We keep hearing from small food packers, coffee, tea, pet treats and so on, who fill stand-up pouches by hand and then queue at a clamp sealer. I'd like us to make a bench-top continuous band sealer for bags that stay upright. One person stands filled bags at the right and they come out at the left, sealed, with a pattern pressed into the seam. It runs whole shifts in a dry, dusty packing room. Figure on 1,500 a year, and no more than $450 in parts and labour.

The seal line has to be settable from 150 to 230 mm above whatever the bag stands on. Bags are up to 90 mm thick, with 2.5 kg on the machine at once. Speed is dialled up to 10 m/min, with bag and mouth in step within 3% so bags don't lean. The seal must be at least 8 mm wide, with its middle 10 to 20 mm below the bag's edge as the customer likes. Two layers of film come to about 0.1 mm, but gussets and creases up to 1 mm mustn't jam it. Some laminates need 250 C, and it should be hot within five minutes. It must take the bands our customers already stock: 770 mm round, 15 wide, 0.2 thick. Give it 950 x 400 mm of bench, 650 mm height at any setting, and 35 kg so two people can lift it. Supply is 110 V, 60 Hz, 800 W at most so that two can share a circuit. It needs an emergency stop in easy reach.

We have the usual machine shop, sheet-metal shop, welding and paint line. Casting, moulding, extrusion, pressing, plating and gear cutting are all within a day's drive, and we buy from the normal catalogues.

The designer's answer:

**What the seal asks for**

At 10 m/min the mouth moves 167 mm/s. On the way it must be heated, pressed, cooled and embossed without being let go. The stocked band fixes the train's length: 770 mm round two 50.5 mm wheels leaves 305 mm between centres. That holds a 96 mm heating block, a 26 mm pinch roller and a 96 mm cooling block. With its ends bevelled, each land is 89 mm long, which gives 89 / 167 = 0.53 s of heating and as much cooling. Whether 0.53 s seals the thickest laminate must be tested.

**Blocks that let a crease through**

Two fixed blocks, with 0.1 mm left between the bands, would be simplest, but a 1 mm crease would jam them. So the rear blocks are fixed and the front ones float. Two springs push each front block with 24 N (3.4 N/mm x 3.5 mm x 2), and nuts on its guide pins stop it with the same 0.1 mm left between the bands. It can lift 2.5 mm.

The blocks are brass. Aluminium 6061-T6 would soften at 250 C and its small threads with it; steel conducts heat less well. Brass grows, though: two pins 60 mm apart spread by 60 x 0.00002 x 280 = 0.3 mm at 300 C. The 4.3 mm pins therefore run in 5.0 mm bores, which also lets the block rock when a crease enters at one end. The springs push 2 mm below the land's middle, to balance the block's weight.

One heating block is about 0.30 kg. Warming it by 230 C takes 0.30 x 380 x 230 = 26 kJ, or 87 s from a 300 W cartridge before losses. Two cartridges leave room under 800 W.

**One motor for bag and mouth**

A second motor in the conveyor would save a long shaft. But plain DC motors slow under load, and holding two of them within 3% would need speed feedback on both. One 24 V, 80 rpm worm gear motor with one speed board drives bands and conveyor, which also serves the cost aim.

Six equal gears of 36 teeth, module 1.5, carry the drive across the head. Their centres are 54 mm apart, while the band wheels lie only 51 mm apart across the seal. The rear wheel therefore stands 17.7 mm nearer the infeed, and standard gears mesh directly.

A 10 mm hexagon shaft slides through the last gear as the head moves. Below it, mitre gears and a chain, both 1:1, turn the conveyor's drive roller. The bed can shift 10 mm either way in depth, so the shaft has a double universal joint; with its crosses 34 mm apart it leans 17 degrees.

The front blocks press with 48 N in all. At a friction of 0.2 on two band backs that is 19 N, and the bags on the belt add 25 x 0.35 = 9 N. At 25 mm radius this needs 0.7 N m, against the motor's 3 N m. Bearings, gears and creases take some of the rest.

**Moving the head**

Raising the conveyor instead would lift the infeed by 80 mm between bag sizes and change the operator's reach, so the head moves. It weighs about 19 kg by estimate. Painted channels under it slide in upright tubes, each clamped by an M8 star knob. At 2 N m a knob pulls about 900 N. One column would hold 2 faces x 900 x 0.15 = 270 N against 190 N, which is thin. Two columns hold 540 N and stand clear of the bag's path.

Paint on metal would scuff, so each channel runs in a 0.5 mm acetal liner. At the top setting 133 mm of channel is still in the tube.

**The conveyor**

A 135 mm belt reaches 53 mm behind the seal line with the bed at mid-shift, enough for half of a 90 mm bag. It runs over a folded 1.5 mm bed. With 2.5 kg at the tip of the infeed table, the moment at the support is 25 N x 190 mm = 4.75 N m. If one 80 mm cheek took it all, the stress would be about 3 MPa, so handling sets the gauge. The bed is one piece, and an endless belt can't pass over it; the belt is bought laced and closed by a pin.

**Making 1,500 a year**

That volume doesn't pay for press tools on large sheets. Housing, guard, brace and saddles are laser cut and folded, with corner reliefs and holes clear of the bends. Lid and bed go through a turret punch for their louvres and beads. Stand and bevel box start as stock tube. Driving wheels and bearing seats are turned aluminium, which saves weight; a seat's two bearing bores are cut in one chucking. Round shafts and posts are turned from bar. Only the grips and the panel frame earn injection moulds.

Motor, bearings, belts, chain, universal joint, knobs, heaters, switches and the temperature controller are bought at catalogue sizes. Bearings beside the heating blocks have grease for 250 C.

**Putting it together**

1. Join legs, rail, columns and brace; add liners, clamp nuts and the head's channels.
2. Build the conveyor and set it on the stand. The middle shaft enters from below through a slot in the rear cheek, with its bearings on.
3. Press shafts and bearings into their seats, screw these to the 5 mm mechanism plate, and add gears, blocks, rollers and motor.
4. Fit and wire the housing, then slip on the bands.
5. Lower the head over the hexagon shaft on to the channels in the columns, screw it to them from below, fit the lid, and track the bands.

**Check against the brief**

The changes named below aren't in the model that follows yet; all hold up its release.

- Bench space: met, 841 x 356 mm of 950 x 400. Height: met, 572 mm of 650 with the head fully up, 597 once its shaft is capped.
- Mass: about 29 kg by estimate; to be weighed.
- Seal line: met, 147.5 to 262.5 mm above the belt for 150 to 230; lifting the bed 20 mm brings the low end to 127.5.
- Bag thickness: met, the belt reaches 53 mm behind the seal line for the 45 needed; with the bed over 8 mm forward it falls short. 2.5 kg load: met, 3 MPa in the bed against a yield of about 140.
- Speed: met by the drive, 12.7 m/min at 80 rpm; seal quality at 10 m/min to be tested.
- In step: met along the bands, 12.7 against 12.9 m/min, 1.6% apart. Missed after them: the guide belts' neutral line runs at about 23.7 mm radius, so 11.9 m/min, 8% slow against 3%. Flat belts 0.5 mm thick must replace them, on flat seats in the wheels and pulleys that leave the belts' backs where they are.
- Seal width: met, 10 mm lands, at least 9.4 mm overlapping for 8. Edge distance: met, 8.5 to 23.5 mm for 10 to 20. Pattern: a knurled wheel against a silicone one; its depth is to be tested.
- 1 mm creases: 2.5 mm of straight lift. For a crease under one end the estimate is 1.6 mm at 300 C with the worst pin spacing; to be tested.
- 250 C: to be tested. The controller reaches 300 C, but it reads the front block only. Five-minute warm-up: to be tested.
- Stocked band: met, 770 x 15 x 0.2 mm as drawn, with 8 mm of idler travel to fit it.
- Power: met, 600 + 88 + 12 + 3 = 703 W of 800 at 110 V, taking the 75 W supply as 85% efficient.
- Emergency stop: in reach on the front panel, ahead of all circuits, but missed: letting it out restarts the machine until the no-volt release below is fitted.
- Whole shifts in dust: to be tested. The fan draws dust in through the louvres; they need a filter.
- Cost: not costed; parts and labour must be priced against $450 before release. One motor, stock tube, folded sheet and few moulds serve it.

Weak spots:

- Friction alone holds the head, so a second person must support it while the knobs are slack. Two gas springs must carry it, 190 / 2 = 95 N each by estimate; choose them once the changed head is weighed, and test that one hand can steady it at both ends of its travel.
- With the head down, the turning hexagon shaft stands up to 96 mm out of the lid. Shorten it by 75 mm, which its gear can spare, and put a closed 30 mm cap over the rest.
- The guard is open below, behind and at both ends, and a finger may reach the cut-out's terminals. Close the back and ends but for the bags' path, and cover the terminals with ceramic; test what a finger reaches from below.
- The lid has no interlock. There is no no-volt release, so the machine restarts after a power cut or when the emergency stop is released, and no stall protection. Fit lid latches that need a tool, a no-volt release behind the emergency stop, and a hand-reset motor overload trip, sized by test.
- Heater and thermocouple leads share a grommet with single insulation. Give the thermocouple its own grommet and the heater leads a glass-fibre sleeve.
- The conveyor's bearing seats are lined up by their shaft, and some will need resetting. A jig must hold them true while they are screwed down.

design.py (build123d, millimetres) builds the pieces and their assembly, and ends with product, the parts list, where each made piece names the folder of its shop programs. Its other words: bodies: what moves as one, the first standing still; joins: how the copies of a body hold; joints: a tree, each at 0 in the pose drawn; stops: copies that meet at the end of a range; loops: pins that close a linkage; couples: gears, screws, belts and cables; followers: pushed along until they touch; springs: their two ends; cables: drawn only; order: each copy with the way it comes from, and how far; show: about six seconds of the product at work; carries: the load of its use; yearly: how many are made in a year; spec: the ratings, loads, sizes and flows of such a product; turn: leaves its place by turning. Part 1 of 4:

FILE: design.py
"""Vertical continuous band sealer: stand, conveyor, and a sealing head with two 770 mm bands."""

from math import acos, asin, atan2, cos, degrees, dist, pi, radians, sin, sqrt, tan

from build123d import *


UP, DOWN, FRONT, BACK = Rot(0, 0, 0), Rot(180, 0, 0), Rot(90, 0, 0), Rot(-90, 0, 0)
LEFT, RIGHT, TURN = Rot(0, -90, 0), Rot(0, 90, 0), Rot(0, 0, 180)
CUT = Mode.SUBTRACT
PITCH = {3: 0.5, 4: 0.7, 5: 0.8, 6: 1, 8: 1.25}  # ISO coarse threads
CLEAR = {3: 3.4, 4: 4.5, 5: 5.5, 6: 6.6, 8: 9}
CLINCH = {3: (4.2, 6.3, 1.5), 4: (5.4, 7.9, 2)}  # shank, body, height
BEARINGS = {6201: (12, 32, 10, 18.4), 6001: (12, 28, 8, 17.1), 6900: (10, 22, 6, 13.8), 6804: (20, 32, 7, 23.8)}  # bore, outside, width, inner ring
CIRCLIPS = {10: (9.6, 1, 3.3, 1.8, 1.5, 3, 2.4), 12: (11.5, 1, 3.3, 1.8, 1.7, 3.4, 3.3), 20: (19, 1.2, 4, 2.6, 2, 4, 3.6)}  # DIN 471: groove, thickness, lug, back, hole, lug width, gap
SHAFT, FLAT, FLAT_W, HUB, BOSS = 12, 5, 10, 20, 17  # every shaft, its flats from the axis and along it, hubs, and faces that bear on inner rings
THIN, SHEET, THICK = 1.2, 2, 3  # sheet gauges
TIGHT = {6201: 0.02, 6001: 0.02, 6900: 0.01}  # N7 and M7 seats of the outer rings
PAINT = 0.2  # what two coats of powder add to a sheet

# Stand
LEG_X, LEG_W, LEG_H, TUBE_T, TUBE_R = 259, 20, 35, 2, 3
LEG_FRONT, LEG_SLANT = -76, 22
LEG_REAR = 280
FOOT_H, FOOT_STUD, FOOT_YS = 15, 18, (-41, 248)
LEG_TOP, LEG_INSIDE = FOOT_H + LEG_H, LEG_X - LEG_W / 2
RAIL_W, RAIL_H, RAIL_T, RAIL_AT, RAIL_SCREW = 40, 20, 1.5, (-37, 39.5), (-49, 36)
RAIL_RECESS, RAIL_SPACER = 4, (10, 6, 15.7)  # room for the weld of its end plates, and the tubes that keep the legs from crushing
COLUMN_Y, COLUMN_D, COLUMN_H, LOCK_Z = 216, 40, 258, 290
LOWER, RAISE = 70, 45  # the head's travel
GLIDE_T, LINER_W, LINER_D, SADDLE_GLIDE = 0.5, 35.8, 15, (12, 130)  # plastic liners, tape and washers keep the painted slides off metal
BRACKET_W, BRACKET_D, BRACKET_L = 34.2, LINER_D - GLIDE_T, 250  # long enough not to bind at the top
BRACKET_FOOT_BOLTS = [(16, -38), (16, 8)]
BRACE_Y, BRACE_Z, BRACE_H, BRACE_BOLTS = 198, 206, 56, (242, 200)
NUT_W, NUT_T = 26, 8  # clamp nuts in the columns
RIVET_NUT = {5: (7, 10, 1, 10, 4.5), 8: (11, 16, 1.5, 12, 4)}  # body, head, its height, depth as set, start of the thread
BRACE_SEAT, SADDLE_SEAT, SADDLE_Z = LEG_INSIDE - RIVET_NUT[5][2], LEG_W / 2 + RIVET_NUT[8][2] + GLIDE_T, LEG_TOP + GLIDE_T

# Conveyor
BED_Y, BED_W, BED_T, BED_TOP, BED_BOTTOM = 58, 152, 1.5, 131, 50.5
BED_LEFT, BED_RIGHT, DECK = -395, 406, (-332, 310)
BED_TAPERS = [((-288, BED_BOTTOM), (BED_LEFT, 70)), ((272, BED_BOTTOM), (BED_RIGHT - 2 * BED_T, 70))]
BEAD_L, BEAD_W, BEAD_H, BEAD_R, BEAD_INSET = 104, 6, 1.2, 1.4, 14
BED_INSIDE = BED_W / 2 - BED_T
SADDLE_EAR = BED_INSIDE - GLIDE_T
BOLT_X, BOLT_Z, NECK, BED_LIFT, BED_SHIFT = 256, 72, 8.6, 20, 10
BED_SPACER, BED_SPACER_L = (12, 12, 1.5, 2), 2 * (SADDLE_EAR - SHEET - 0.3)  # square tube between the saddle's ears
ROLLER_D, BELT_W, BELT_T, TAIL_X = 50, 135, 1.5, 336
ROLLER_Z = BED_TOP - ROLLER_D / 2
MIDDLE_X, MIDDLE_Z, UPRIGHT_Y, SHAFT_HOLE = -192, 104, 172, 20
CHAIN_PITCH, CHAIN_LINKS, SPROCKET_N, CHAIN_Y = 9.525, 46, 10, 52.5  # 06B-1
CHAIN_C, SPROCKET_R = (CHAIN_LINKS - SPROCKET_N) / 2 * CHAIN_PITCH, CHAIN_PITCH / 2 / sin(pi / SPROCKET_N)
CHAIN_TILT = degrees(asin((ROLLER_Z - MIDDLE_Z) / CHAIN_C))
ROLLER_X = MIDDLE_X - CHAIN_C * cos(radians(CHAIN_TILT))
ROLLER_SEAT_D, ROLLER_BOLTS, MIDDLE_SEAT_D, MIDDLE_PCD = 49, (-20.5, 20.5), 44, 36
ROLLER_L, TAIL_L, TAIL_BORE, SHAFT_END = 50, 140, 30, BED_INSIDE - 1
TENSION_BAR, TENSION_L, TENSION_DEPTH, TENSION_STUD, TAIL_TRAVEL = 12, 44, 18, 60, 7
TABLE_X, TABLE_TOP, TABLE_SCREWS, TABLE_SCREW_Z, PILOT = (283, 446), 135, (321, 355, 389), 123, 2.8
RATING_AT, RATING_L, RATING_H, RATING_T = (8, 87), 131, 63, 0.5
BOX, BOX_T, BOX_L, CAP_H, CAP_PCD = 60, 5, 40, 5, 29
MITRE_N, MITRE_BACK, MITRE_SCREW = 20, 24, 20.5
JOINT_D, JOINT_L, JOINT_SOCKETS, JOINT_PINS, JOINT_CROSSES = 18, 92, (16, 22), (8, 81), (25, 59)
CROSS, CROSS_PIN, LINK_D, FORK_EAR, FORK_ROOT = 9, 4, 16, 7, 7
JOINT_Z, HEX, HEX_TOP = MIDDLE_Z + BOX / 2 + CAP_H, 10, 528

# Housing
HEAD_L, HEAD_D, HEAD_H, FLOOR, LIP = 540, 245, 132, 390, 17
TOP = FLOOR + HEAD_H
HOUSING_BOLTS = [(x, y) for y in (10, HEAD_D - 10) for x in (-200, 200)]
LID_L, LID_W, LID_HOLE = HEAD_L - 2 * LIP - 1.5, HEAD_D - 2 * LIP - 1.5, 42
LOUVRE_L, LOUVRE_W, LOUVRE_H = 64, 15, 5
LOUVRES = [(x, 109 + 20 * k) for x in (-94, 94) for k in range(4)]
LATCHES, LATCH_CUT, LATCH_THROW, LATCH_GRIP = [(-160, 55), (160, 55)], (36, 42), 6, 3
LEDGE_W, LEDGE_OUT = 18, 8
TONGUE_W, TONGUE_L, TONGUE_HOOK, TONGUE_DROP, TONGUE_BEND = 30, 26, 6, 1.8, 30  # hook the lid under the rear ledge
GRIP_Y, GRIP_CUT, GRIP_DEEP = 63, (26, 83), 15
PANEL_AT, PANEL_L, PANEL_H, PANEL_T, PANEL_RIM, FOIL_T = (128, 456.5), 256, 113, 2.5, 6, 0.3
PANEL_SCREWS = [(x, y) for x in (-117.5, 117.5) for y in (-46, 46)]  # under the foil
STOP_AT, ROCKERS_AT, SPEED_AT, CONTROLLER_AT = (-94, -4.5), [(-50.5 + 34 * k, 20.5) for k in range(3)], (1, -20.5), (74, 5.5)
ROCKER_CUT, CONTROLLER_CUT, INLET_CUT, POT_TAB = (22, 28.5), 68, (27.5, 32), 7.8
INLET_AT = (100, 480)  # IEC 60320 C14
GUARD_X, GUARD_Y, GUARD_SCREW_Z = (-243, 236), 1, 357
GUIDE_X, GUIDE_Z, GUIDE_T, GUIDE_BACK = 381, 365, 1.5, 74
GUIDE_STUDS, GUIDE_DOWN, GUIDE_UP = [(272, 349), (292, 349)], 5, 10  # the seal lies 8.5 to 23.5 below the bag's edge
HANGER_X, HANGER_BOLTS = (264, 300), [(243, 61), (256, 61)]

# Sealing train
PLATE_L, PLATE_W, PLATE_T = 524, 238, 5
CEILING = FLOOR - PLATE_T
SEAL_Y, SEAL_Z, FILM = 72, 350, 0.1
BAND_L, BAND_W, BAND_T = 770, 15, 0.2
WHEEL_R, PULLEY_R, PINCH_R = 25.25, 17, 13
WHEEL_OFF = WHEEL_R + BAND_T + FILM / 2
GUIDE_BELT_Z, GUIDE_BELT_W, GUIDE_BELT_T, GUIDE_BELT_V = 337, 6, 4, 20
MODULE, TEETH, BACKLASH, GEAR_FACE, GEAR_H, GEAR_SCREW = 1.5, 36, 0.12, (4, 14), 24, 19
MESH = MODULE * TEETH
STAGGER = sqrt(MESH**2 - (2 * WHEEL_OFF) ** 2)
WHEELS = [(-87, SEAL_Y - WHEEL_OFF), (-87 + STAGGER, SEAL_Y + WHEEL_OFF)]
BAND_C = (BAND_L - pi * (2 * WHEEL_R + BAND_T)) / 2
IDLERS = [(x + BAND_C, y) for x, y in WHEELS]
PULLEYS = [(x - 147, SEAL_Y + side * (PULLEY_R + FILM / 2)) for (x, _), side in zip(WHEELS, (-1, 1))]
PINCH_X, FACE_OFF = 68, BAND_T + FILM / 2
PINCHES = [(PINCH_X, SEAL_Y + side * (PINCH_R + FACE_OFF)) for side in (-1, 1)]
EMBOSS_X, EMBOSS_KNOB_Z, GUARD_SUPPORT_XS = -153, 372, (-153, 172)
EMBOSSER, BACKING, TAKE_OFF = (EMBOSS_X, SEAL_Y - WHEEL_R), (EMBOSS_X, SEAL_Y + WHEEL_OFF), (MIDDLE_X, UPRIGHT_Y)
TYRE_BORE, TYRE_W, WHEEL_SCREW, WHEEL_BOTTOM = 41, 16, -21.5, -25.5
SEAT, SEAT_L, SEAT_SPIGOT, SEAT_PITCH = 45, 29, 38, 35
SEAT_FACE = FLOOR - SEAT_L - SEAL_Z
BLOCK_L, BLOCK_D, BLOCK_H, LAND, BEVEL, LEAD_IN = 96, 25, 20, 10, 2, 30
BLOCK_XS, PIN_XS, BLOCK_GAP, BLOCK_LIFT = (PINCH_X - 62, PINCH_X + 62), (-30, 0, 30), 11, 2.5  # cooling, heating
PIN_DROP, PIN_D, PIN_COLLAR = 2, 4.3, 1  # springs that push below the land's middle balance the block's weight
SLEEVE_D, SLEEVE_BORE, SLEEVE_L, SLEEVE_FLANGE = 7, 5, 12, 1  # the bore leaves the pins room to spread as the brass grows hot, and to rock over a fold
HEATER_D, HEATER_L, HEATER_Y, SENSOR_AT, CUT_OUT_X = 12, 95, -8.5, (15, -19), 39
HOLDER_T, HOLDER_L, HOLDER_W, HOLDER_H, HOLDER_BOLTS = 4, 212, 18, 44, [(-97, 12), (97, 12)]
HOLDER_OFF = FACE_OFF + BLOCK_D + BLOCK_GAP + HOLDER_T
TAB_T, TAB_RAMPS, TAB_HANDLE = 1.5, (-11, 11), (20, -20)
PINCH_PINS, PINCH_TRAVEL, PINCH_SPRING_Z = [(-10, 9), (10, 9)], 2, 365
PINCH_SPRING_L = BLOCK_D + BLOCK_GAP - PINCH_R - FLAT
SUPPORT_T, SUPPORT_W, SUPPORT_D, SUPPORT_H, SUPPORT_BOLTS = 6, 32, 25, 35, [(-11, 18), (11, 18)]
SLIDE_W, SLIDE_TAB, SLIDE_PIN, SLIDE_TRAVEL, IDLER_SPRING_L, IDLER_SPRING_Z = 28, -91, -75, 8, 36, 12
SLIDE_FLOAT, SLIDE_NOSE, CROWN = 1, (6, 16, 38), 0.15  # the nose's middle, length and width
TRACKING, TRACKING_L = [(4, -15), (4, 15)], 16  # the screws that the nose rides on
ANCHOR_X, ANCHOR_BOLTS = SLIDE_TAB - IDLER_SPRING_L - THICK, [(18, -7), (18, 7)]
CARRIER_TAB, CARRIER_PINS, CARRIER_TRAVEL = -14, [(-17, 6), (17, 6)], 2
EMBOSS_KNOB_Y, EMBOSS_STUD, SPRING_SEAT_T = -19, 35, 2
EMBOSS_SPRING_Y = EMBOSS_KNOB_Y + EMBOSS_STUD + SPRING_SEAT_T
EMBOSS_SPRING_L = EMBOSSER[1] + CARRIER_TAB - EMBOSS_SPRING_Y

# Inside the housing
MOTOR_RISE, MOTOR_PCD, MOTOR_BUSH, MOTOR_BUSH_L = 30, 84, 18, 12
FAN_AT, FAN_TURN, FAN_BORE, FAN_BOLT = (BLOCK_XS[0], SEAL_Y), 60, 76, 71.5 / sqrt(2)
SUPPLY_AT, SUPPLY_BOLTS = (185, 178), [(-25, 0), (30, 0)]
BOARD_AT, BOARD_L, BOARD_W, BOARD_T, BOARD_RISE = (100, 160), 56, 72, 1.6, 10
BOARD_BOLTS = [(x * (BOARD_L / 2 - 4.5), y * (BOARD_W / 2 - 4.5)) for x in (-1, 1) for y in (-1, 1)]
STRIP_AT, STRIP_BOLTS = (20, 212), [(-10, 0), (10, 0)]
GROMMETS, GROMMET_D = [(196, 25), (190, 120)], 10  # one behind each heater, clear of the bag
RESET_AT, RESET_D = (BLOCK_XS[1] - CUT_OUT_X, SEAL_Y + FACE_OFF - SENSOR_AT[1]), 25  # a finger reaches the cut-out through it
EARTHS, WALL_EARTH, LID_EARTH = [(105 - 20 * k, 215) for k in range(3)], (50, 450), (-70, 205)


def meshing(a, b):
    """Centre of the gear that meshes with the gears at a and b, left of the way from a to b."""
    way = atan2(b[1] - a[1], b[0] - a[0]) + acos(dist(a, b) / 2 / MESH)
    return a[0] + MESH * cos(way), a[1] + MESH * sin(way)


def in_mesh(centre, other):
    """Place of the gear at centre, turned so that its teeth meet the gaps of the other one."""
    way = degrees(atan2(centre[1] - other.position.Y, centre[0] - other.position.X))
    return Pos(*centre, FLOOR) * Rot(Z=(2 * way - other.orientation.Z + 180 / TEETH) % (360 / TEETH))


def shifted(origin, points):
    return [(origin[0] + x, origin[1] + y) for x, y in points]


def circle_of(diameter, first, count=3):
    return [(diameter / 2 * cos(a), diameter / 2 * sin(a)) for k in range(count) for a in [radians(first + 360 / count * k)]]


MOTOR, INTERMEDIATE = meshing(BACKING, WHEELS[1]), meshing(BACKING, TAKE_OFF)
SEATS = [*WHEELS, BACKING, INTERMEDIATE, TAKE_OFF]
SEAT_BOLTS = [(x * SEAT_PITCH / 2, y * SEAT_PITCH / 2) for x in (-1, 1) for y in (-1, 1)]
MOTOR_BOLTS, MIDDLE_BOLTS, CAP_BOLTS = circle_of(MOTOR_PCD, 30), circle_of(MIDDLE_PCD, 90), circle_of(CAP_PCD, 30)
FAN_BOLTS = shifted(FAN_AT, circle_of(2 * FAN_BOLT, FAN_TURN + 45, 2))
HOLDERS = [(PINCH_X, SEAL_Y - HOLDER_OFF), (PINCH_X, SEAL_Y + HOLDER_OFF - HOLDER_T)]
HOLDER_SCREWS = [p for corner in HOLDERS for p in shifted(corner, HOLDER_BOLTS)]
SUPPORT_SCREWS = [p for x in GUARD_SUPPORT_XS for p in shifted((x, GUARD_Y + THIN), SUPPORT_BOLTS)]
ANCHOR_SCREWS = [p for x, y in IDLERS for p in shifted((x + ANCHOR_X, y), ANCHOR_BOLTS)]
SLIDE_SCREWS, TRACKING_SCREWS = [(x + SLIDE_PIN, y) for x, y in IDLERS], [p for idler in IDLERS for p in shifted(idler, TRACKING)]
HANGING_SCREWS = shifted(EMBOSSER, CARRIER_PINS) + shifted(PINCHES[0], PINCH_PINS)
BRACKET_SCREWS = [(side * (LEG_X - x), COLUMN_Y + y) for side in (-1, 1) for x, y in BRACKET_FOOT_BOLTS]
RIVETS = [(x * (RATING_L / 2 - 5), y * (RATING_H / 2 - 5)) for x in (-1, 1) for y in (-1, 1)]


# Features

def rod(d, z0, z1, mode=Mode.ADD):
    with Locations((0, 0, (z0 + z1) / 2)):
        Cylinder(d / 2, abs(z1 - z0), mode=mode)


def slab(xs, ys, zs, mode=Mode.ADD):
    with Locations(tuple(sum(span) / 2 for span in (xs, ys, zs))):
        Box(*(abs(b - a) for a, b in (xs, ys, zs)), mode=mode)


def drill(d, depth, places):
    with Locations(*places):
        rod(d, -depth, 0, CUT)


def tap(d, depth, places):
    """Blind thread, with its core hole three pitches deeper."""
    drill(d, depth, places)
    drill(d - PITCH[d], depth + 3 * PITCH[d], places)


def on(points, z=0, way=UP):
    return [Pos(x, y, z) * way for x, y in points]


def turned(*outline):
    """Solid of revolution about z from (radius, z) corners."""
    with BuildPart() as piece:
        with BuildSketch(Plane.XZ):
            Polygon(*outline, align=None)
        revolve(axis=Axis.Z)
    return piece.part


def sleeve(outside, bore, length):
    return turned((bore / 2, 0), (outside / 2, 0), (outside / 2, length), (bore / 2, length))


def bent(t, *line):
    """Section of a sheet that lies left of the line, with an inside radius of t in each bend."""
    near = [Vector(p) for p in line]
    sides = [(b - a).normalized().rotate(Axis.Z, 90) for a, b in zip(near, near[1:])]
    far = [p + (a + b) * t / (1 + a.dot(b)) for p, a, b in zip(near, sides[:1] + sides, sides + sides[-1:])]
    section = Face(Wire.make_polygon(near + far[::-1]))
    for a, b, *corners in zip(sides, sides[1:], near[1:], far[1:]):
        for corner, radius in zip(corners, (2 * t, t) if a.cross(b).Z > 0 else (t, 2 * t)):
            section = section.fillet_2d(radius, section.vertices().sort_by_distance(corner)[:1])
    return section


def tube(w, h, wall, r=TUBE_R):
    with BuildSketch() as section:
        RectangleRounded(w, h, r)
        RectangleRounded(w - 2 * wall, h - 2 * wall, r - wall, mode=CUT)
    return section.sketch


def loop(r1, r2, span):
    """Outline round two wheels, the first at the origin and the second span along x."""
    s = (r1 - r2) / span
    a, b = (r1 * s, r1 * sqrt(1 - s * s)), (span + r2 * s, r2 * sqrt(1 - s * s))
    with BuildSketch() as outline:
        with BuildLine():
            ThreePointArc(a, (-r1, 0), (a[0], -a[1]))
            Line((a[0], -a[1]), (b[0], -b[1]))
            ThreePointArc((b[0], -b[1]), (span + r2, 0), b)
            Line(b, a)
        make_face()
    return outline.sketch


def round_corners(sketch, radius, *points):
    fillet([sketch.vertices().sort_by_distance(p)[0] for p in points], radius)


def set_screw_at(z, radius=HUB / 2):
    return Pos(radius, 0, z) * RIGHT


def shaft_outline(z0, z1):
    r = SHAFT / 2
    return [(0, z0), (r - 0.5, z0), (r, z0 + 0.5), (r, z1 - 0.5), (r - 0.5, z1), (0, z1)]


def cut_flats(flats):
    with Locations(*[(FLAT, 0, z) for z in flats]):
        Box(SHAFT, SHAFT, FLAT_W, align=(Align.MIN, Align.CENTER, Align.CENTER), mode=CUT)


def flatted(outline, flats):
    with BuildPart() as shaft:
        add(turned(*outline))
        cut_flats(flats)
    return shaft.part


# Stand

LEG_HOLES = [*[(CLEAR[6], TUBE_T, Pos(Y=y) * DOWN) for y in FOOT_YS],
             (CLEAR[5], LEG_W, Pos(LEG_W / 2, RAIL_SCREW[0], RAIL_SCREW[1] - FOOT_H) * RIGHT),
             (RIVET_NUT[8][0], LEG_W, Pos(LEG_W / 2, BED_Y, LEG_H / 2) * RIGHT),
             (8, TUBE_T, Pos(0, COLUMN_Y, LEG_H))]  # the last drains the column in the plating bath


def make_leg():
    slant = LEG_H * tan(radians(LEG_SLANT))
    with BuildPart() as leg:
        with BuildSketch(Plane.YZ):
            Polygon((LEG_FRONT, 0), (LEG_REAR, 0), (LEG_REAR - slant, LEG_H), (LEG_FRONT + slant, LEG_H), align=None)
        extrude(amount=LEG_W, both=True)
        with BuildSketch(Plane.XZ):
            with Locations((0, LEG_H / 2)):
                add(tube(LEG_W, LEG_H, TUBE_T))
        extrude(amount=LEG_REAR, both=True, mode=Mode.INTERSECT)
        for d, depth, place in LEG_HOLES:
            drill(d, depth, [place])
    return leg.part


def make_rail():
    with BuildPart() as rail:
        with BuildSketch(Plane.YZ):
            add(tube(RAIL_W, RAIL_H, RAIL_T))
        extrude(amount=LEG_INSIDE, both=True)
    return rail.part


RAIL_THREAD = Pos(RAIL_SCREW[0] - RAIL_AT[0], RAIL_SCREW[1] - RAIL_AT[1], PLATE_T / 2)


def make_rail_end():
    """Welded into each end of the rail"""
    with BuildPart() as end:
        with BuildSketch():
            RectangleRounded(RAIL_W - 2 * RAIL_T - 0.2, RAIL_H - 2 * RAIL_T - 0.2, 2)
        extrude(amount=PLATE_T / 2, both=True)
        drill(5, PLATE_T, [RAIL_THREAD])
    return end.part


def make_rail_spacer():
    return sleeve(*RAIL_SPACER)


COLUMN_HOLE = Pos(-LEG_W / 2, 0, LOCK_Z - LEG_TOP) * LEFT
COLUMN_NUTS = [Pos(LEG_W / 2, 0, z - LEG_TOP) * RIGHT for z in BRACE_BOLTS]


def make_column():
    with BuildPart() as column:
        with BuildSketch():
            add(tube(LEG_W, COLUMN_D, TUBE_T))
        extrude(amount=COLUMN_H)
        drill(CLEAR[8], TUBE_T, [COLUMN_HOLE])
        drill(RIVET_NUT[5][0], TUBE_T, COLUMN_NUTS)
    return column.part


def make_column_liner():
    """The bracket slides in it; it stands on the leg, and the lock knob's stud keeps it down"""
    half = LINER_W / 2
    with BuildPart() as liner:
        with BuildSketch():
            add(bent(GLIDE_T, (LINER_D, half), (0, half), (0, -half), (LINER_D, -half)))
        extrude(amount=COLUMN_H - 1)
        drill(CLEAR[8], GLIDE_T, [Pos(Z=LOCK_Z - LEG_TOP) * LEFT])
    return liner.part


def make_brace():
    end, half, lip, ear, ear_h = BRACE_SEAT, BRACE_H / 2, 12, 34, 94
    with BuildPart() as brace:
        with BuildSketch(Plane.YZ):
            add(bent(SHEET, (lip, half), (0, half), (0, -half), (lip, -half)))
        extrude(amount=end - 3 * SHEET, both=True)
        with BuildSketch():
            add(bent(SHEET, (-end, ear), (-end, 0), (end, 0), (end, ear)))
        extrude(amount=half - 2 * SHEET, both=True)
        for x in (-end, end - SHEET):
            with BuildSketch(Plane.YZ.offset(x)):
                with Locations((ear / 2 + SHEET, 0)):
                    RectangleRounded(ear - 2 * SHEET, ear_h, 2)
            extrude(amount=SHEET)
        drill(CLEAR[5], 2 * end, [Pos(end, COLUMN_Y - BRACE_Y, z - BRACE_Z) * RIGHT for z in BRACE_BOLTS])
    return brace.part

BRACKET_TOP = CEILING - PLATE_T


def make_bracket():
    """Slides in the column; the ends of its slot stop the head."""
    half = BRACKET_W / 2
    with BuildPart() as bracket:
        with BuildSketch():
            add(bent(SHEET, (BRACKET_D, half), (0, half), (0, -half), (BRACKET_D, -half)))
        extrude(amount=-BRACKET_L)
        with BuildSketch(Plane.YZ):
            with Locations((0, LOCK_Z - BRACKET_TOP + (LOWER - RAISE) / 2)):
                SlotOverall(LOWER + RAISE + 8, 8.5, rotation=90)
        extrude(amount=SHEET, mode=CUT)
    return bracket.part


def make_bracket_foot():
    with BuildPart() as foot:
        with BuildSketch() as outline:
            Polygon((-8, 24), (-8, -22), (4, -46), (24, -46), (24, 24), align=None)
            fillet(outline.vertices(), 3)
            with Locations(*BRACKET_FOOT_BOLTS):
                Circle(CLEAR[5] / 2, mode=CUT)
        extrude(amount=PLATE_T / 2, both=True)
    return foot.part


def make_clamp_nut():
    """Its fork stands on the brace's upper rivet nut, which keeps its thread in line with the knob"""
    fork, r = BRACE_BOLTS[0] - LOCK_Z, RIVET_NUT[5][0] / 2 + 0.5
    with BuildPart() as nut:
        with BuildSketch():
            with Locations((NUT_W / 2, 0)):
                RectangleRounded(NUT_W / 2 - fork + r, NUT_W, 2, align=(Align.MAX, Align.CENTER))
            SlotCenterPoint((fork - r, 0), (fork, 0), 2 * r, mode=CUT)
        extrude(amount=-NUT_T)
        drill(8, NUT_T, [UP])
    return nut.part


# Conveyor

def make_saddle():
    """Sits on a leg; its slotted ears carry the bed, and a knob locks its skirt."""
    flat, inner, ear_h = SHEET - SADDLE_SEAT, 14, 53
    with BuildPart() as saddle:
        with BuildSketch(Plane.XZ):
            add(bent(SHEET, (-SADDLE_SEAT, -36), (-SADDLE_SEAT, 0), (inner, 0)))
        extrude(amount=SADDLE_EAR - 3 * SHEET, both=True)
        with BuildSketch(Plane.YZ.offset(flat)):
            add(bent(SHEET, (-SADDLE_EAR, ear_h), (-SADDLE_EAR, 0), (SADDLE_EAR, 0), (SADDLE_EAR, ear_h)))
        extrude(amount=inner - flat)
        with BuildSketch(Plane.XZ):
            with Locations((LEG_X - BOLT_X, BOLT_Z + BED_LIFT / 2 - SADDLE_Z)):
                Rectangle(CLEAR[8], BED_LIFT + 8)
        extrude(amount=BED_W, both=True, mode=CUT)
        with BuildSketch(Plane.YZ):
            with Locations((0, -LEG_H / 2 - GLIDE_T)):
                SlotOverall(2 * BED_SHIFT + 8, CLEAR[8])
        extrude(amount=-LEG_W, mode=CUT)
    return saddle.part


def make_bed_spacer():
    with BuildPart() as spacer:
        with BuildSketch():
            add(tube(*BED_SPACER))
        extrude(amount=BED_SPACER_L / 2, both=True)
    return spacer.part


def bead_ends(low, high):
    """Middle line of the bead that follows a tapered edge of the bed."""
    way = (Vector(high) - Vector(low)).normalized()
    end = Vector(high) + Vector(0, BEAD_INSET) - way * BEAD_INSET
    return end - way * BEAD_L, end


BED_SQUARES = [(x, BOLT_Z) for x in (-BOLT_X, BOLT_X)]  # in the rear cheek; they grip the necks of DIN 603 bolts
BED_HOLES = [(CLEAR[4], p, (-1, 1)) for p in shifted((MIDDLE_X, MIDDLE_Z), MIDDLE_BOLTS)]  # diameter, place, cheeks
BED_HOLES += [(CLEAR[3], p, (-1,)) for p in shifted(RATING_AT, RIVETS)]
BED_HOLES += [(8.5, p, (-1,)) for p in BED_SQUARES]
BED_SLOTS = [(16, CLEAR[4], (ROLLER_X + x + 1, ROLLER_Z)) for x in ROLLER_BOLTS] + [(24, CLEAR[6], (TAIL_X - 3, ROLLER_Z))]  # they set chain and belt
BED_PILOTS = [Pos(x, side * BED_W / 2, TABLE_SCREW_Z) * way for side, way in ((-1, FRONT), (1, BACK)) for x in TABLE_SCREWS]
BED_FLANGE_HOLES = [Pos(BED_RIGHT, side * (BED_W + TENSION_BAR) / 2, ROLLER_Z) * RIGHT for side in (-1, 1)]


def make_bed():
    half, shoulder, flange_top = BED_W / 2, BED_TOP - 2 * BED_T, 114
    (left_low, left_high), (right_low, right_high) = BED_TAPERS
    end = right_high[0]
    with BuildPart() as bed:
        with BuildSketch(Plane.XZ) as cheek:
            Polygon(left_high, left_low, right_low, right_high, (end, shoulder), (DECK[1], shoulder), (DECK[1], BED_TOP),
                    (DECK[0], BED_TOP), (DECK[0], shoulder), (BED_LEFT, shoulder), align=None)
            round_corners(cheek, 20, (BED_LEFT, shoulder))
            round_corners(cheek, 6, left_high, (end, shoulder))
        extrude(amount=half, both=True)
        with BuildSketch(Plane.YZ):
            add(bent(BED_T, (half, 0), (half, BED_TOP), (-half, BED_TOP), (-half, 0)))
        extrude(amount=BED_RIGHT, both=True, mode=Mode.INTERSECT)
        with BuildSketch(Plane.XY.offset(right_high[1])):  # flanges for the tension screws
            add(bent(BED_T, (end - 1, BED_INSIDE), (BED_RIGHT, BED_INSIDE), (BED_RIGHT, half + 13)))
            mirror(about=Plane.XZ)
        extrude(amount=flange_top - right_high[1])
        for side in (-1, 1):
            for a, b in (bead_ends(*taper) for taper in BED_TAPERS):
                middle, way = (a + b) / 2, b - a
                face = Plane((middle.X, side * half, middle.Y), (way.X, 0, way.Y), (0, side, 0))
                for depth, mode in ((0, Mode.ADD), (-BED_T, CUT)):
                    with BuildSketch(face.offset(depth)):
                        RectangleRounded(BEAD_L + 2 * BEAD_H, BEAD_W + 2 * BEAD_H, BEAD_R + BEAD_H)
                    extrude(amount=BEAD_H, taper=45, mode=mode)
        for d, (x, z), sides in BED_HOLES:
            drill(d, BED_T, [Pos(x, side * half, z) * (BACK if side > 0 else FRONT) for side in sides])
        with BuildSketch(Plane.XZ):
            for length, width, place in BED_SLOTS:
                with Locations(place):
                    SlotOverall(length, width)
        extrude(amount=half, both=True, mode=CUT)
        with BuildSketch(Plane.XZ):  # the middle shaft goes in from below with its bearings on
            SlotCenterPoint((MIDDLE_X, BED_BOTTOM), (MIDDLE_X, MIDDLE_Z), SHAFT_HOLE)
        extrude(amount=-half, mode=CUT)
        with Locations(*[(x, half, z) for x, z in BED_SQUARES]):
            Box(NECK, 2 * BED_T, NECK, mode=CUT)
        drill(PILOT, BED_T, BED_PILOTS)
        drill(CLEAR[5], BED_T, BED_FLANGE_HOLES)
    return bed.part


def make_table():
    (left, right), half, radius, low = TABLE_X, BED_W / 2 + THIN, 26, 118
    flat = half - 2 * THIN
    with BuildPart() as table:
        with BuildSketch(Plane.XZ) as side:
            Polygon((left, TABLE_TOP), (left, TABLE_TOP - 4), (left + 5, low), (right - radius - 20, low), (right - radius, low + 6), (right - radius, TABLE_TOP), align=None)
            round_corners(side, 3, (left + 5, low), (right - radius, low + 6))
            with Locations(*[(x, TABLE_SCREW_Z) for x in TABLE_SCREWS]):
                Circle(2, mode=CUT)
        extrude(amount=half, both=True)
        with BuildSketch(Plane.YZ):
            add(bent(THIN, (half, low), (half, TABLE_TOP), (-half, TABLE_TOP), (-half, low)))
        extrude(amount=right, mode=Mode.INTERSECT)
        with BuildSketch(Plane.XY.offset(TABLE_TOP)):  # the skirt stops at the round corners
            with Locations((right - 2 * radius, 0)):
                RectangleRounded(4 * radius, 2 * flat, radius)
        extrude(amount=-THIN)
    return table.part


def make_rating_plate():
    with BuildPart() as plate:
        with BuildSketch():
            RectangleRounded(RATING_L, RATING_H, 4)
            with Locations(*RIVETS):
                Circle(3.1 / 2, mode=CUT)
        extrude(amount=RATING_T)
    return plate.part


def seat_of(bearing):
    _, d, w, _ = BEARINGS[bearing]
    return (d - TIGHT[bearing]) / 2, w


def bearing_cup(outside, bearing):
    """The bearing lies 1 below the face that seats on the bed."""
    (r, w), rim = seat_of(bearing), outside / 2
    return turned((r + 0.3, 0), (rim, 0), (rim, w + 2.5), (rim - 0.5, w + 3), (r - 2, w + 3), (r - 2, w + 1), (r, w + 1), (r, 0.3))


ROLLER_SEAT_L, MIDDLE_SEAT_L = BEARINGS[6201][2] + 3, BEARINGS[6001][2] + 3
ROLLER_SEAT_THREADS, MIDDLE_SEAT_HOLES = on([(x, 0) for x in ROLLER_BOLTS], 0, DOWN), on(MIDDLE_BOLTS, 0, DOWN)


def make_roller_seat():
    with BuildPart() as seat:
        add(bearing_cup(ROLLER_SEAT_D, 6201))
        drill(4, ROLLER_SEAT_L, ROLLER_SEAT_THREADS)
    return seat.part


def make_middle_seat():
    with BuildPart() as seat:
        add(bearing_cup(MIDDLE_SEAT_D, 6001))
        drill(CLEAR[4], MIDDLE_SEAT_L, MIDDLE_SEAT_HOLES)
    return seat.part


ROLLER_SCREW = set_screw_at(ROLLER_L / 2, ROLLER_D / 2)


def make_drive_roller():
    r = ROLLER_D / 2
    with BuildPart() as roller:
        add(turned((SHAFT / 2, 0), (BOSS / 2, 0), (BOSS / 2, 2.5), (r - 0.5, 2.5), (r, 3), (r, ROLLER_L - 0.5), (r - 0.5, ROLLER_L), (SHAFT / 2 + 0.5, ROLLER_L), (SHAFT / 2, ROLLER_L - 0.5)))
        drill(5, r, [ROLLER_SCREW])
    return roller.part


SPROCKET_SCREW = 12
ROLLER_START, SPROCKET_FLAT = ROLLER_SEAT_L - 2 - BED_INSIDE, CHAIN_Y - BED_Y + SPROCKET_SCREW
ROLLER_FLATS = [ROLLER_START + ROLLER_L / 2, SPROCKET_FLAT, -ROLLER_START - ROLLER_L / 2]
MIDDLE_END = UPRIGHT_Y - BED_Y - 10
MIDDLE_FLATS = [SPROCKET_FLAT, UPRIGHT_Y - BED_Y - MITRE_BACK + FLAT_W / 2 + 0.5]
MIDDLE_CLIPS = [(BED_INSIDE - 1 - BEARINGS[6001][2], -1), (BED_INSIDE - 1, 1), (UPRIGHT_Y - BED_Y - MITRE_BACK, -1)]  # the faces of the rear bearing and the mitre gear's back, and the side of each circlip


def make_roller_shaft():
    return flatted(shaft_outline(-SHAFT_END, SHAFT_END), ROLLER_FLATS)


def make_middle_shaft():
    groove, t = CIRCLIPS[SHAFT][:2]
    with BuildPart() as shaft:
        add(flatted(shaft_outline(-SHAFT_END, MIDDLE_END), MIDDLE_FLATS))
        with Locations(*[(0, 0, z + (t + 0.1) * min(side, 0)) for z, side in MIDDLE_CLIPS]):
            add(sleeve(SHAFT + 1, groove, t + 0.1), mode=CUT)
    return shaft.part


TAIL_SHOULDER = TAIL_L / 2 - BEARINGS[6201][2]


def make_tail_roller():
    r, half, (seat, _) = ROLLER_D / 2, TAIL_L / 2, seat_of(6201)
    end = [(TAIL_BORE / 2, TAIL_SHOULDER), (seat, TAIL_SHOULDER), (seat, half - 0.3), (seat + 0.3, half), (r - 0.5, half), (r, half - 0.5)]
    return turned(*[(x, -z) for x, z in end], *end[::-1])


TAIL_THREAD, TAIL_THREADS = 14, [Pos(Z=BED_INSIDE), Pos(Z=-BED_INSIDE) * DOWN]


def make_tail_axle():
    end = [(0, BED_INSIDE), (SHAFT / 2 - 0.5, BED_INSIDE), (SHAFT / 2, BED_INSIDE - 0.5), (SHAFT / 2, TAIL_SHOULDER), (7.5, TAIL_SHOULDER)]
    with BuildPart() as axle:
        add(turned(*[(x, -z) for x, z in end], *end[::-1]))
        tap(6, TAIL_THREAD, TAIL_THREADS)
    return axle.part


TENSION_HOLE, TENSION_THREAD = Pos(Y=TENSION_BAR / 2) * BACK, Pos(X=TENSION_L / 2) * RIGHT


def make_tension_block():
    with BuildPart() as block:
        Box(TENSION_L, TENSION_BAR, TENSION_BAR)
        drill(CLEAR[6], TENSION_BAR, [TENSION_HOLE])
        tap(5, TENSION_DEPTH, [TENSION_THREAD])
    return block.part


BOX_Y = UPRIGHT_Y - BED_Y - BED_W / 2  # from the bed's cheek to the upright shaft
BOX_BORES, BOX_FACE = [Pos(0, BOX_Y, BOX / 2), Pos(0, BOX_Y, -BOX / 2) * Rot(0, 180, 0)], FRONT
BOX_THREADS = {3: [bore * p for bore in BOX_BORES for p in on(CAP_BOLTS)], 4: [BOX_FACE * p for p in on(MIDDLE_BOLTS)]}


def make_bevel_box():
    with BuildPart() as box:
        slab((-BOX_L / 2, BOX_L / 2), (0, BOX), (-BOX / 2, BOX / 2))
        slab((-BOX_L, BOX_L), (BOX_T, BOX - BOX_T), (BOX_T - BOX / 2, BOX / 2 - BOX_T), CUT)
        drill(HUB, BOX_T, BOX_BORES)
        drill(SHAFT_HOLE, BOX_T, [BOX_FACE])
        for d, places in BOX_THREADS.items():
            drill(d, BOX_T, places)
    return box.part


def make_box_cap():
    """Plain bearing of the upright shaft; its spigot takes the mitre gear's thrust."""
    spigot, bore = MITRE_BACK - BOX / 2 + 0.1, SHAFT / 2 + 0.05
    with BuildPart() as cap:
        add(turned((bore, spigot), (HUB / 2 - 0.5, spigot), (HUB / 2 - 0.03, spigot + 0.5), (HUB / 2 - 0.03, 0), (19, 0), (19, CAP_H - 1.5), (18.5, CAP_H - 1), (10.5, CAP_H - 1), (10.5, CAP_H - 0.1), (bore, CAP_H - 0.1)))
        drill(CLEAR[3], CAP_H, on(CAP_BOLTS, CAP_H - 1))
    return cap.part


UPRIGHT_FLATS = [MITRE_BACK - FLAT_W / 2]
UPRIGHT_PIN, HEX_PIN = Pos(SHAFT / 2, 0, JOINT_Z + JOINT_PINS[0] - MIDDLE_Z) * RIGHT, Pos(0, HEX / 2, JOINT_PINS[1] + JOINT_SOCKETS[1] - JOINT_L) * BACK
HEX_Z = JOINT_Z + JOINT_L - JOINT_SOCKETS[1]


def make_upright_shaft():
    with BuildPart() as shaft:
        add(flatted(shaft_outline(-BOX / 2 - CAP_H + 1, JOINT_Z + JOINT_SOCKETS[0] - MIDDLE_Z), UPRIGHT_FLATS))
        drill(3, SHAFT, [UPRIGHT_PIN])
    return shaft.part


def make_hexagon_shaft():
    with BuildPart() as shaft:
        with BuildSketch():
            RegularPolygon(HEX / 2, 6, major_radius=False)
        extrude(amount=HEX_TOP - HEX_Z)
        drill(3, HEX, [HEX_PIN])
    return shaft.part


# Housing

def channel(length):
    with BuildPart() as wall:
        with BuildSketch(Plane.YZ):
            add(bent(THIN, (LIP, HEAD_H), (0, HEAD_H), (0, 0), (LIP, 0)))
        extrude(amount=length / 2, both=True)
    return wall.part


def make_front_wall():
    panel = (PANEL_AT[0], PANEL_AT[1] - FLOOR)
    with BuildPart() as wall:
        add(channel(HEAD_L))
        with BuildSketch(Plane.XZ):
            with Locations((panel[0] + 1, panel[1] + 2.5)):
                RectangleRounded(224, 84, 4)  # behind the panel
            with Locations(*shifted(panel, PANEL_SCREWS)):
                Circle(CLINCH[3][0] / 2)
        extrude(amount=-THIN, mode=CUT)
        drill(CLINCH[4][0], THIN, on(HOUSING_BOLTS[:2], THIN))
    return wall.part


def make_rear_wall():
    with BuildPart() as wall:
        add(channel(HEAD_L))
        with BuildSketch(Plane.XZ):
            with Locations((-INLET_AT[0], INLET_AT[1] - FLOOR)):
                RectangleRounded(*INLET_CUT, 1)
            with Locations((-WALL_EARTH[0], WALL_EARTH[1] - FLOOR)):
                Circle(2)
        extrude(amount=-THIN, mode=CUT)
        drill(CLINCH[4][0], THIN, on(HOUSING_BOLTS[:2], THIN))
    return wall.part


def make_end_wall():
    with BuildPart() as wall:
        add(channel(HEAD_D - 2 * LIP))
        slab((THIN - HEAD_D / 2, HEAD_D / 2 - THIN), (0, THIN), (2 * THIN, HEAD_H - 2 * THIN))
        with Locations((HEAD_D / 2 - GRIP_Y, 0, HEAD_H / 2)):
            Box(GRIP_CUT[0], 2 * THIN, GRIP_CUT[1], mode=CUT)
    return wall.part


def make_ledge():
    with BuildPart() as ledge:
        slab((2 - LID_L / 2, LID_L / 2 - 2), (-LEDGE_W / 2, LEDGE_W / 2), (-THIN, 0))
    return ledge.part


LID_Y = HEAD_D / 2


def make_lid():
    half, side = LOUVRE_L / 2, LOUVRE_W / 2
    with BuildPart() as hood:  # it stands open toward the rear
        with BuildSketch():
            Rectangle(LOUVRE_L, LOUVRE_W)
        extrude(amount=LOUVRE_H)
        with BuildSketch(Plane.YZ):
            Polygon((-side, 0), (side, 0), (side, LOUVRE_H), align=None)
        extrude(amount=half, both=True, mode=Mode.INTERSECT)
        with BuildSketch(Plane.XZ):
            Trapezoid(LOUVRE_L, LOUVRE_H, 45, align=(Align.CENTER, Align.MIN))
        extrude(amount=side, both=True, mode=Mode.INTERSECT)
    with BuildPart() as lid:
        with BuildSketch():
            with Locations((0, LID_Y)):
                Rectangle(LID_L, LID_W)
            with Locations(TAKE_OFF):
                Circle(LID_HOLE / 2, mode=CUT)
            with Locations(*LATCHES):
                Rectangle(*LATCH_CUT, mode=CUT)
            with Locations(LID_EARTH):
                Circle(2, mode=CUT)  # for a flush earth stud
        extrude(amount=THIN)
        for z, mode in ((THIN, Mode.ADD), (0, CUT)):
            with Locations(*on(LOUVRES, z)):
                add(hood.part, mode=mode)
    return lid.part


def make_lid_tongue():
    """Spot-welded under the lid; y = 0 is the edge of the ledge that it hooks under"""
    knee, run = -1.5, TONGUE_DROP / tan(radians(TONGUE_BEND))
    with BuildPart() as tongue:
        with BuildSketch(Plane.YZ):
            add(bent(THIN, (TONGUE_HOOK, -TONGUE_DROP), (knee, -TONGUE_DROP), (knee - run, 0), (TONGUE_HOOK - TONGUE_L, 0)))
        extrude(amount=TONGUE_W / 2, both=True)
    return tongue.part


GRIP_W, GRIP_H, GRIP_T, GRIP_BARB, GRIP_BARB_W = 46, 100, 2, 0.7, 12


def make_grip():
    w, h, catch = GRIP_CUT[0] - 0.5, GRIP_CUT[1] - 0.5, -THIN - PAINT - 0.05
    with BuildPart() as grip:
        with BuildSketch():
            RectangleRounded(GRIP_W, GRIP_H, 5)
        extrude(amount=GRIP_T, taper=10)
        with BuildSketch():
            RectangleRounded(w, h, 3)
        extrude(amount=-GRIP_DEEP, taper=1)
        with BuildSketch(Plane.XZ):  # barbs
            Polygon((w / 2 - 1, catch), (GRIP_CUT[0] / 2 + GRIP_BARB, catch), (GRIP_CUT[0] / 2 + GRIP_BARB, catch - 0.5), (w / 2 - 1, -9), align=None)
            mirror(about=Plane.YZ)
        extrude(amount=GRIP_BARB_W / 2, both=True)
        with BuildSketch(Plane.XY.offset(GRIP_T)):
            RectangleRounded(w - 2 * GRIP_T, h - 2 * GRIP_T, 1.5)
        extrude(amount=-GRIP_DEEP, taper=1, mode=CUT)
        floor, back = (grip.faces().filter_by(Plane.XY).sort_by(Axis.Z)[k].edges() for k in (1, 0))
        fillet(floor + back, 1)
    return grip.part


def panel_openings(spare=0):
    with BuildSketch() as openings:
        with Locations(STOP_AT):
            Circle(22.3 / 2 + spare)  # IEC 60947-5-1 mounting hole
        with Locations(SPEED_AT):
            Circle(7.3 / 2 + spare)
        with Locations(*ROCKERS_AT):
            Rectangle(*(side + 2 * spare for side in ROCKER_CUT))
        with Locations(CONTROLLER_AT):
            Rectangle(CONTROLLER_CUT + 2 * spare, CONTROLLER_CUT + 2 * spare)  # IEC 61554, 72 x 72
    return openings.sketch


def make_panel():
    with BuildPart() as panel:
        with BuildSketch():
            RectangleRounded(PANEL_L, PANEL_H, 5)
        extrude(amount=PANEL_T + 1.5, taper=10)
        with BuildSketch(Plane.XY.offset(PANEL_T + 1.5)):
            RectangleRounded(PANEL_L - 2 * PANEL_RIM + 3, PANEL_H - 2 * PANEL_RIM + 3, 3)
        extrude(amount=-1.5, taper=40, mode=CUT)
        with BuildSketch():  # cores the rim
            RectangleRounded(PANEL_L - 4.5, PANEL_H - 4.5, 3)
            RectangleRounded(PANEL_L - 10, PANEL_H - 10, 1, mode=CUT)
        extrude(amount=1.5, taper=20, mode=CUT)
        extrude(panel_openings(), PANEL_T, (0, 0, 1), mode=CUT)
        drill(3, PANEL_T, on(shifted(SPEED_AT, [(POT_TAB, 0)]), PANEL_T))  # keeps the potentiometer from turning
        with Locations(*on(PANEL_SCREWS, PANEL_T)):
            CounterSinkHole(CLEAR[3] / 2, 3.4, counter_sink_angle=90)
    return panel.part

def make_panel_foil():
    with BuildPart() as foil:
        with BuildSketch():
            RectangleRounded(PANEL_L - 2 * PANEL_RIM, PANEL_H - 2 * PANEL_RIM, 2)
            add(panel_openings(0.6), mode=CUT)
        extrude(amount=FOIL_T)
    return foil.part


def make_guard():
    (left, right), knee, low, lip = GUARD_X, 346, 329, 26
    with BuildPart() as guard:
        with BuildSketch(Plane.YZ.offset(left)):
            add(bent(THIN, (GUARD_Y, FLOOR), (GUARD_Y, knee), (GUARD_Y + knee - low, low), (lip, low)))
        extrude(amount=right - left)
        fillet(guard.edges().filter_by(Axis.Z).group_by(Axis.Y)[-1], 5)
        with BuildSketch(Plane.XZ):
            for x, z, width in [(x, GUARD_SCREW_Z, CLEAR[4]) for x in GUARD_SUPPORT_XS] + [(EMBOSS_X, EMBOSS_KNOB_Z, 10)]:
                SlotCenterPoint((x, FLOOR), (x, z), width)
        extrude(amount=-GUARD_Y - THIN, mode=CUT)
    return guard.part


STUD_HOLES = [Pos(x, GUIDE_BACK, z) * BACK for x, z in GUIDE_STUDS]


def make_feed_guide():
    """The bag's edge runs under its roof; two flush studs hold it in the hanger's slots."""
    edge, low, start = SEAL_Y - 14, 334, 252
    with BuildPart() as guide:
        with BuildSketch(Plane.YZ.offset(start)):
            add(bent(GUIDE_T, (GUIDE_BACK, low), (GUIDE_BACK, GUIDE_Z), (edge, GUIDE_Z)))
        extrude(amount=GUIDE_X - start)
        fillet(guide.edges().filter_by(Axis.Y).group_by(Axis.Z)[0], 4)
        fillet(guide.edges().filter_by(Axis.Z).group_by(Axis.Y)[0].sort_by(Axis.X)[-1], 2)
        drill(4, GUIDE_T, STUD_HOLES)
    return guide.part


def make_guide_hanger():
    """Screwed under the plate, behind the feed guide"""
    (left, right), (tail, y), low, half = HANGER_X, HANGER_BOLTS[0], 337, 7
    with BuildPart() as hanger:
        with BuildSketch(Plane.YZ.offset(left)):
            add(bent(THICK, (GUIDE_BACK + THICK, low), (GUIDE_BACK + THICK, CEILING), (y - half, CEILING)))
        extrude(amount=right - left)
        slab((tail - 6, left), (y - half, y + half), (CEILING - THICK, CEILING))
        drill(CLEAR[4], THICK, on(HANGER_BOLTS, CEILING))
        with BuildSketch(Plane.XZ.offset(-GUIDE_BACK)):
            with Locations(*shifted((0, (GUIDE_UP - GUIDE_DOWN) / 2), GUIDE_STUDS)):
                SlotOverall(GUIDE_UP + GUIDE_DOWN + 4, CLEAR[4], rotation=90)
        extrude(amount=-THICK, mode=CUT)
    return hanger.part


# Sealing train

PLATE_THREADS = {3: shifted(BOARD_AT, BOARD_BOLTS) + shifted(STRIP_AT, STRIP_BOLTS),
                 4: HOLDER_SCREWS + SUPPORT_SCREWS + ANCHOR_SCREWS + TRACKING_SCREWS + HANGER_BOLTS + FAN_BOLTS + EARTHS,
                 5: SLIDE_SCREWS + HANGING_SCREWS + BRACKET_SCREWS}


def make_mechanism_plate():
    holes = [(SEAT_SPIGOT, SEATS), (CLEAR[4], [p for seat in SEATS for p in shifted(seat, SEAT_BOLTS)] + HOUSING_BOLTS),
             (CLEAR[5], shifted(MOTOR, MOTOR_BOLTS)), (4, shifted(SUPPLY_AT, SUPPLY_BOLTS)),
             (MOTOR_BUSH, [MOTOR]), (FAN_BORE, [FAN_AT]), (GROMMET_D, GROMMETS), (RESET_D, [RESET_AT]), *PLATE_THREADS.items()]
    with BuildPart() as plate:
        with BuildSketch():
            with Locations((0, HEAD_D / 2)):
                RectangleRounded(PLATE_L, PLATE_W, 4)
            for d, places in holes:
                with Locations(*places):
                    Circle(d / 2, mode=CUT)
            with Locations(*[(x - 3, y) for x, y in IDLERS]):
                SlotCenterToCenter(SLIDE_TRAVEL + 2, 16.4, mode=CUT)  # guide the idler posts
            with Locations(*PULLEYS):
                SlotCenterToCenter(10, CLEAR[5], mode=CUT)  # to stretch the guide belts
            with Locations(PINCHES[1]):
                SlotCenterToCenter(2, CLEAR[5], rotation=90, mode=CUT)  # sets the rear pinch roller to its band
            with Locations(EMBOSSER, PINCHES[0]):
                SlotCenterToCenter(4, 12, rotation=90, mode=CUT)
        extrude(amount=PLATE_T)
    return plate.part


SEAT_THREAD, SEAT_THREADS = 9, on(SEAT_BOLTS, -PLATE_T)


def make_bearing_seat():
    r, w = seat_of(6201)
    with BuildPart() as seat:
        slab((-SEAT / 2, SEAT / 2), (-SEAT / 2, SEAT / 2), (-SEAT_L, -PLATE_T))
        rod(SEAT_SPIGOT - 0.04, -PLATE_T, 0)
        chamfer(seat.edges().sort_by(Axis.Z)[-1], 0.5)
        add(turned((0, 0), (r + 0.3, 0), (r, -0.3), (r, -w), (r - 2, -w), (r - 2, w - SEAT_L), (r, w - SEAT_L), (r, 0.3 - SEAT_L), (r + 0.3, -SEAT_L), (0, -SEAT_L)), mode=CUT)
        tap(4, SEAT_THREAD, SEAT_THREADS)
    return seat.part


GEAR_FLATS = [GEAR_SCREW]
WHEEL_END = SEAL_Z + WHEEL_BOTTOM - FLOOR
WHEEL_FLATS = [WHEEL_END + FLAT_W / 2] + GEAR_FLATS


def make_wheel_shaft():
    return flatted(shaft_outline(WHEEL_END, GEAR_H), WHEEL_FLATS)


def make_intermediate_shaft():
    return flatted([(0, -SEAT_L - 3), (7.5, -SEAT_L - 3), (8, -SEAT_L - 2.5), (8, -SEAT_L), (SHAFT / 2, -SEAT_L), *shaft_outline(0, GEAR_H)[3:]], GEAR_FLATS)


TIP_R = MESH / 2 + MODULE


def tooth_gaps():
    """The gaps between 20 degree involute teeth."""
    base, root = MESH / 2 * cos(radians(20)), MESH / 2 - 1.25 * MODULE

    def flank(r, side):
        roll = acos(base / max(r, base))
        half = (pi * MODULE + BACKLASH) / 2 / MESH + tan(roll) - roll - tan(radians(20)) + radians(20)
        return r * cos(half), side * r * sin(half)

    with BuildSketch() as gap:
        with BuildLine():
            for side in (-1, 1):
                ThreePointArc(*(flank(r, side) for r in (root, MESH / 2, TIP_R + 0.2)))
            for r in (root, TIP_R + 0.2):
                Line(flank(r, -1), flank(r, 1))
        make_face()
    with BuildPart() as gaps:
        with BuildSketch(Plane.XY.offset(GEAR_FACE[0])):
            with PolarLocations(0, TEETH, 180 / TEETH):
                add(gap.sketch)
        extrude(amount=GEAR_FACE[1] - GEAR_FACE[0])
    return gaps.part


def gear_blank():
    low, high = GEAR_FACE
    return turned((SHAFT / 2 + 0.4, 0), (BOSS / 2, 0), (BOSS / 2, low), (TIP_R, low), (TIP_R, high), (HUB / 2, high), (HUB / 2, GEAR_H - 0.5), (HUB / 2 - 0.5, GEAR_H), (SHAFT / 2, GEAR_H), (SHAFT / 2, 0.4))


def make_gear():
    with BuildPart() as gear:
        add(gear_blank())
        add(tooth_gaps(), mode=CUT)
        drill(4, HUB / 2, [set_screw_at(GEAR_SCREW)])
    return gear.part


def journal(d, top, length):
    """Corners of a bearing journal that runs down from top, with a circlip groove after length."""
    groove, t = CIRCLIPS[d][:2]
    r, low = d / 2, top - length
    return [(r - 0.4, low - t - 2.1), (r, low - t - 1.7), (r, low - t - 0.1), (groove / 2, low - t - 0.1), (groove / 2, low), (r, low), (r, top)]


TAKE_OFF_TOP = BEARINGS[6804][2] - BEARINGS[6201][2]
TAKE_OFF_SPAN, HEX_BORE, HEX_RELIEF = SEAT_L + 2 * TAKE_OFF_TOP, HEX + 0.2, (13, -6)  # the relief's diameter and end


def take_off_blank():
    (low, high), stem, (d, end) = GEAR_FACE, journal(20, TAKE_OFF_TOP, TAKE_OFF_SPAN), HEX_RELIEF
    return turned((d / 2, stem[0][1]), *stem, (11.5, TAKE_OFF_TOP), (11.5, low), (TIP_R, low), (TIP_R, high), (HEX_BORE / 2, high), (HEX_BORE / 2, end), (d / 2, end))


def make_take_off_gear():
    """Drives the hexagon shaft, which slides through it as the head is raised."""
    with BuildPart() as gear:
        add(take_off_blank())
        add(tooth_gaps(), mode=CUT)
        with BuildSketch():
            RegularPolygon(HEX_BORE / 2, 6, major_radius=False)
        extrude(amount=GEAR_H, both=True, mode=CUT)
    return gear.part


def vee(belt_r, z, rim_r):
    """Corners of the groove for a guide belt whose back runs at belt_r, from below; the belt wedges clear of its floor."""
    floor = belt_r - GUIDE_BELT_T - 0.6
    top, bottom = (GUIDE_BELT_W / 2 - (belt_r - r) * tan(radians(GUIDE_BELT_V)) for r in (rim_r, floor))
    return [(rim_r, z - top), (floor, z - bottom), (floor, z + bottom), (rim_r, z + top)]


def wheel_on_shaft(*rim):
    with BuildPart() as wheel:
        add(turned((SHAFT / 2, WHEEL_BOTTOM), (HUB / 2 - 0.5, WHEEL_BOTTOM), (HUB / 2, WHEEL_BOTTOM + 0.5), (HUB / 2, rim[0][1]), *rim,
                   (BOSS / 2, rim[-1][1]), (BOSS / 2, SEAT_FACE), (SHAFT / 2 + 0.4, SEAT_FACE), (SHAFT / 2, SEAT_FACE - 0.4)))
        drill(4, HUB / 2, [set_screw_at(WHEEL_SCREW)])
    return wheel.part


TYRE_SEAT = [(TYRE_BORE / 2, -TYRE_W / 2), (TYRE_BORE / 2, TYRE_W / 2), (TYRE_BORE / 2 - 1, TYRE_W / 2 + 1)]


def make_driving_wheel():
    return wheel_on_shaft((WHEEL_R - 0.4, -17.5), (WHEEL_R, -17.1), *vee(WHEEL_R + BAND_T, GUIDE_BELT_Z - SEAL_Z, WHEEL_R), (WHEEL_R, -TYRE_W / 2), *TYRE_SEAT)


def make_backing_hub():
    r, low = TYRE_SEAT[0]
    return wheel_on_shaft((r + 2, low - 1), (r + 2, low), *TYRE_SEAT)


def make_tyre():
    """Grips the PTFE band on each driving wheel, and backs the embossing wheel."""
    return sleeve(2 * WHEEL_R, TYRE_BORE, TYRE_W)
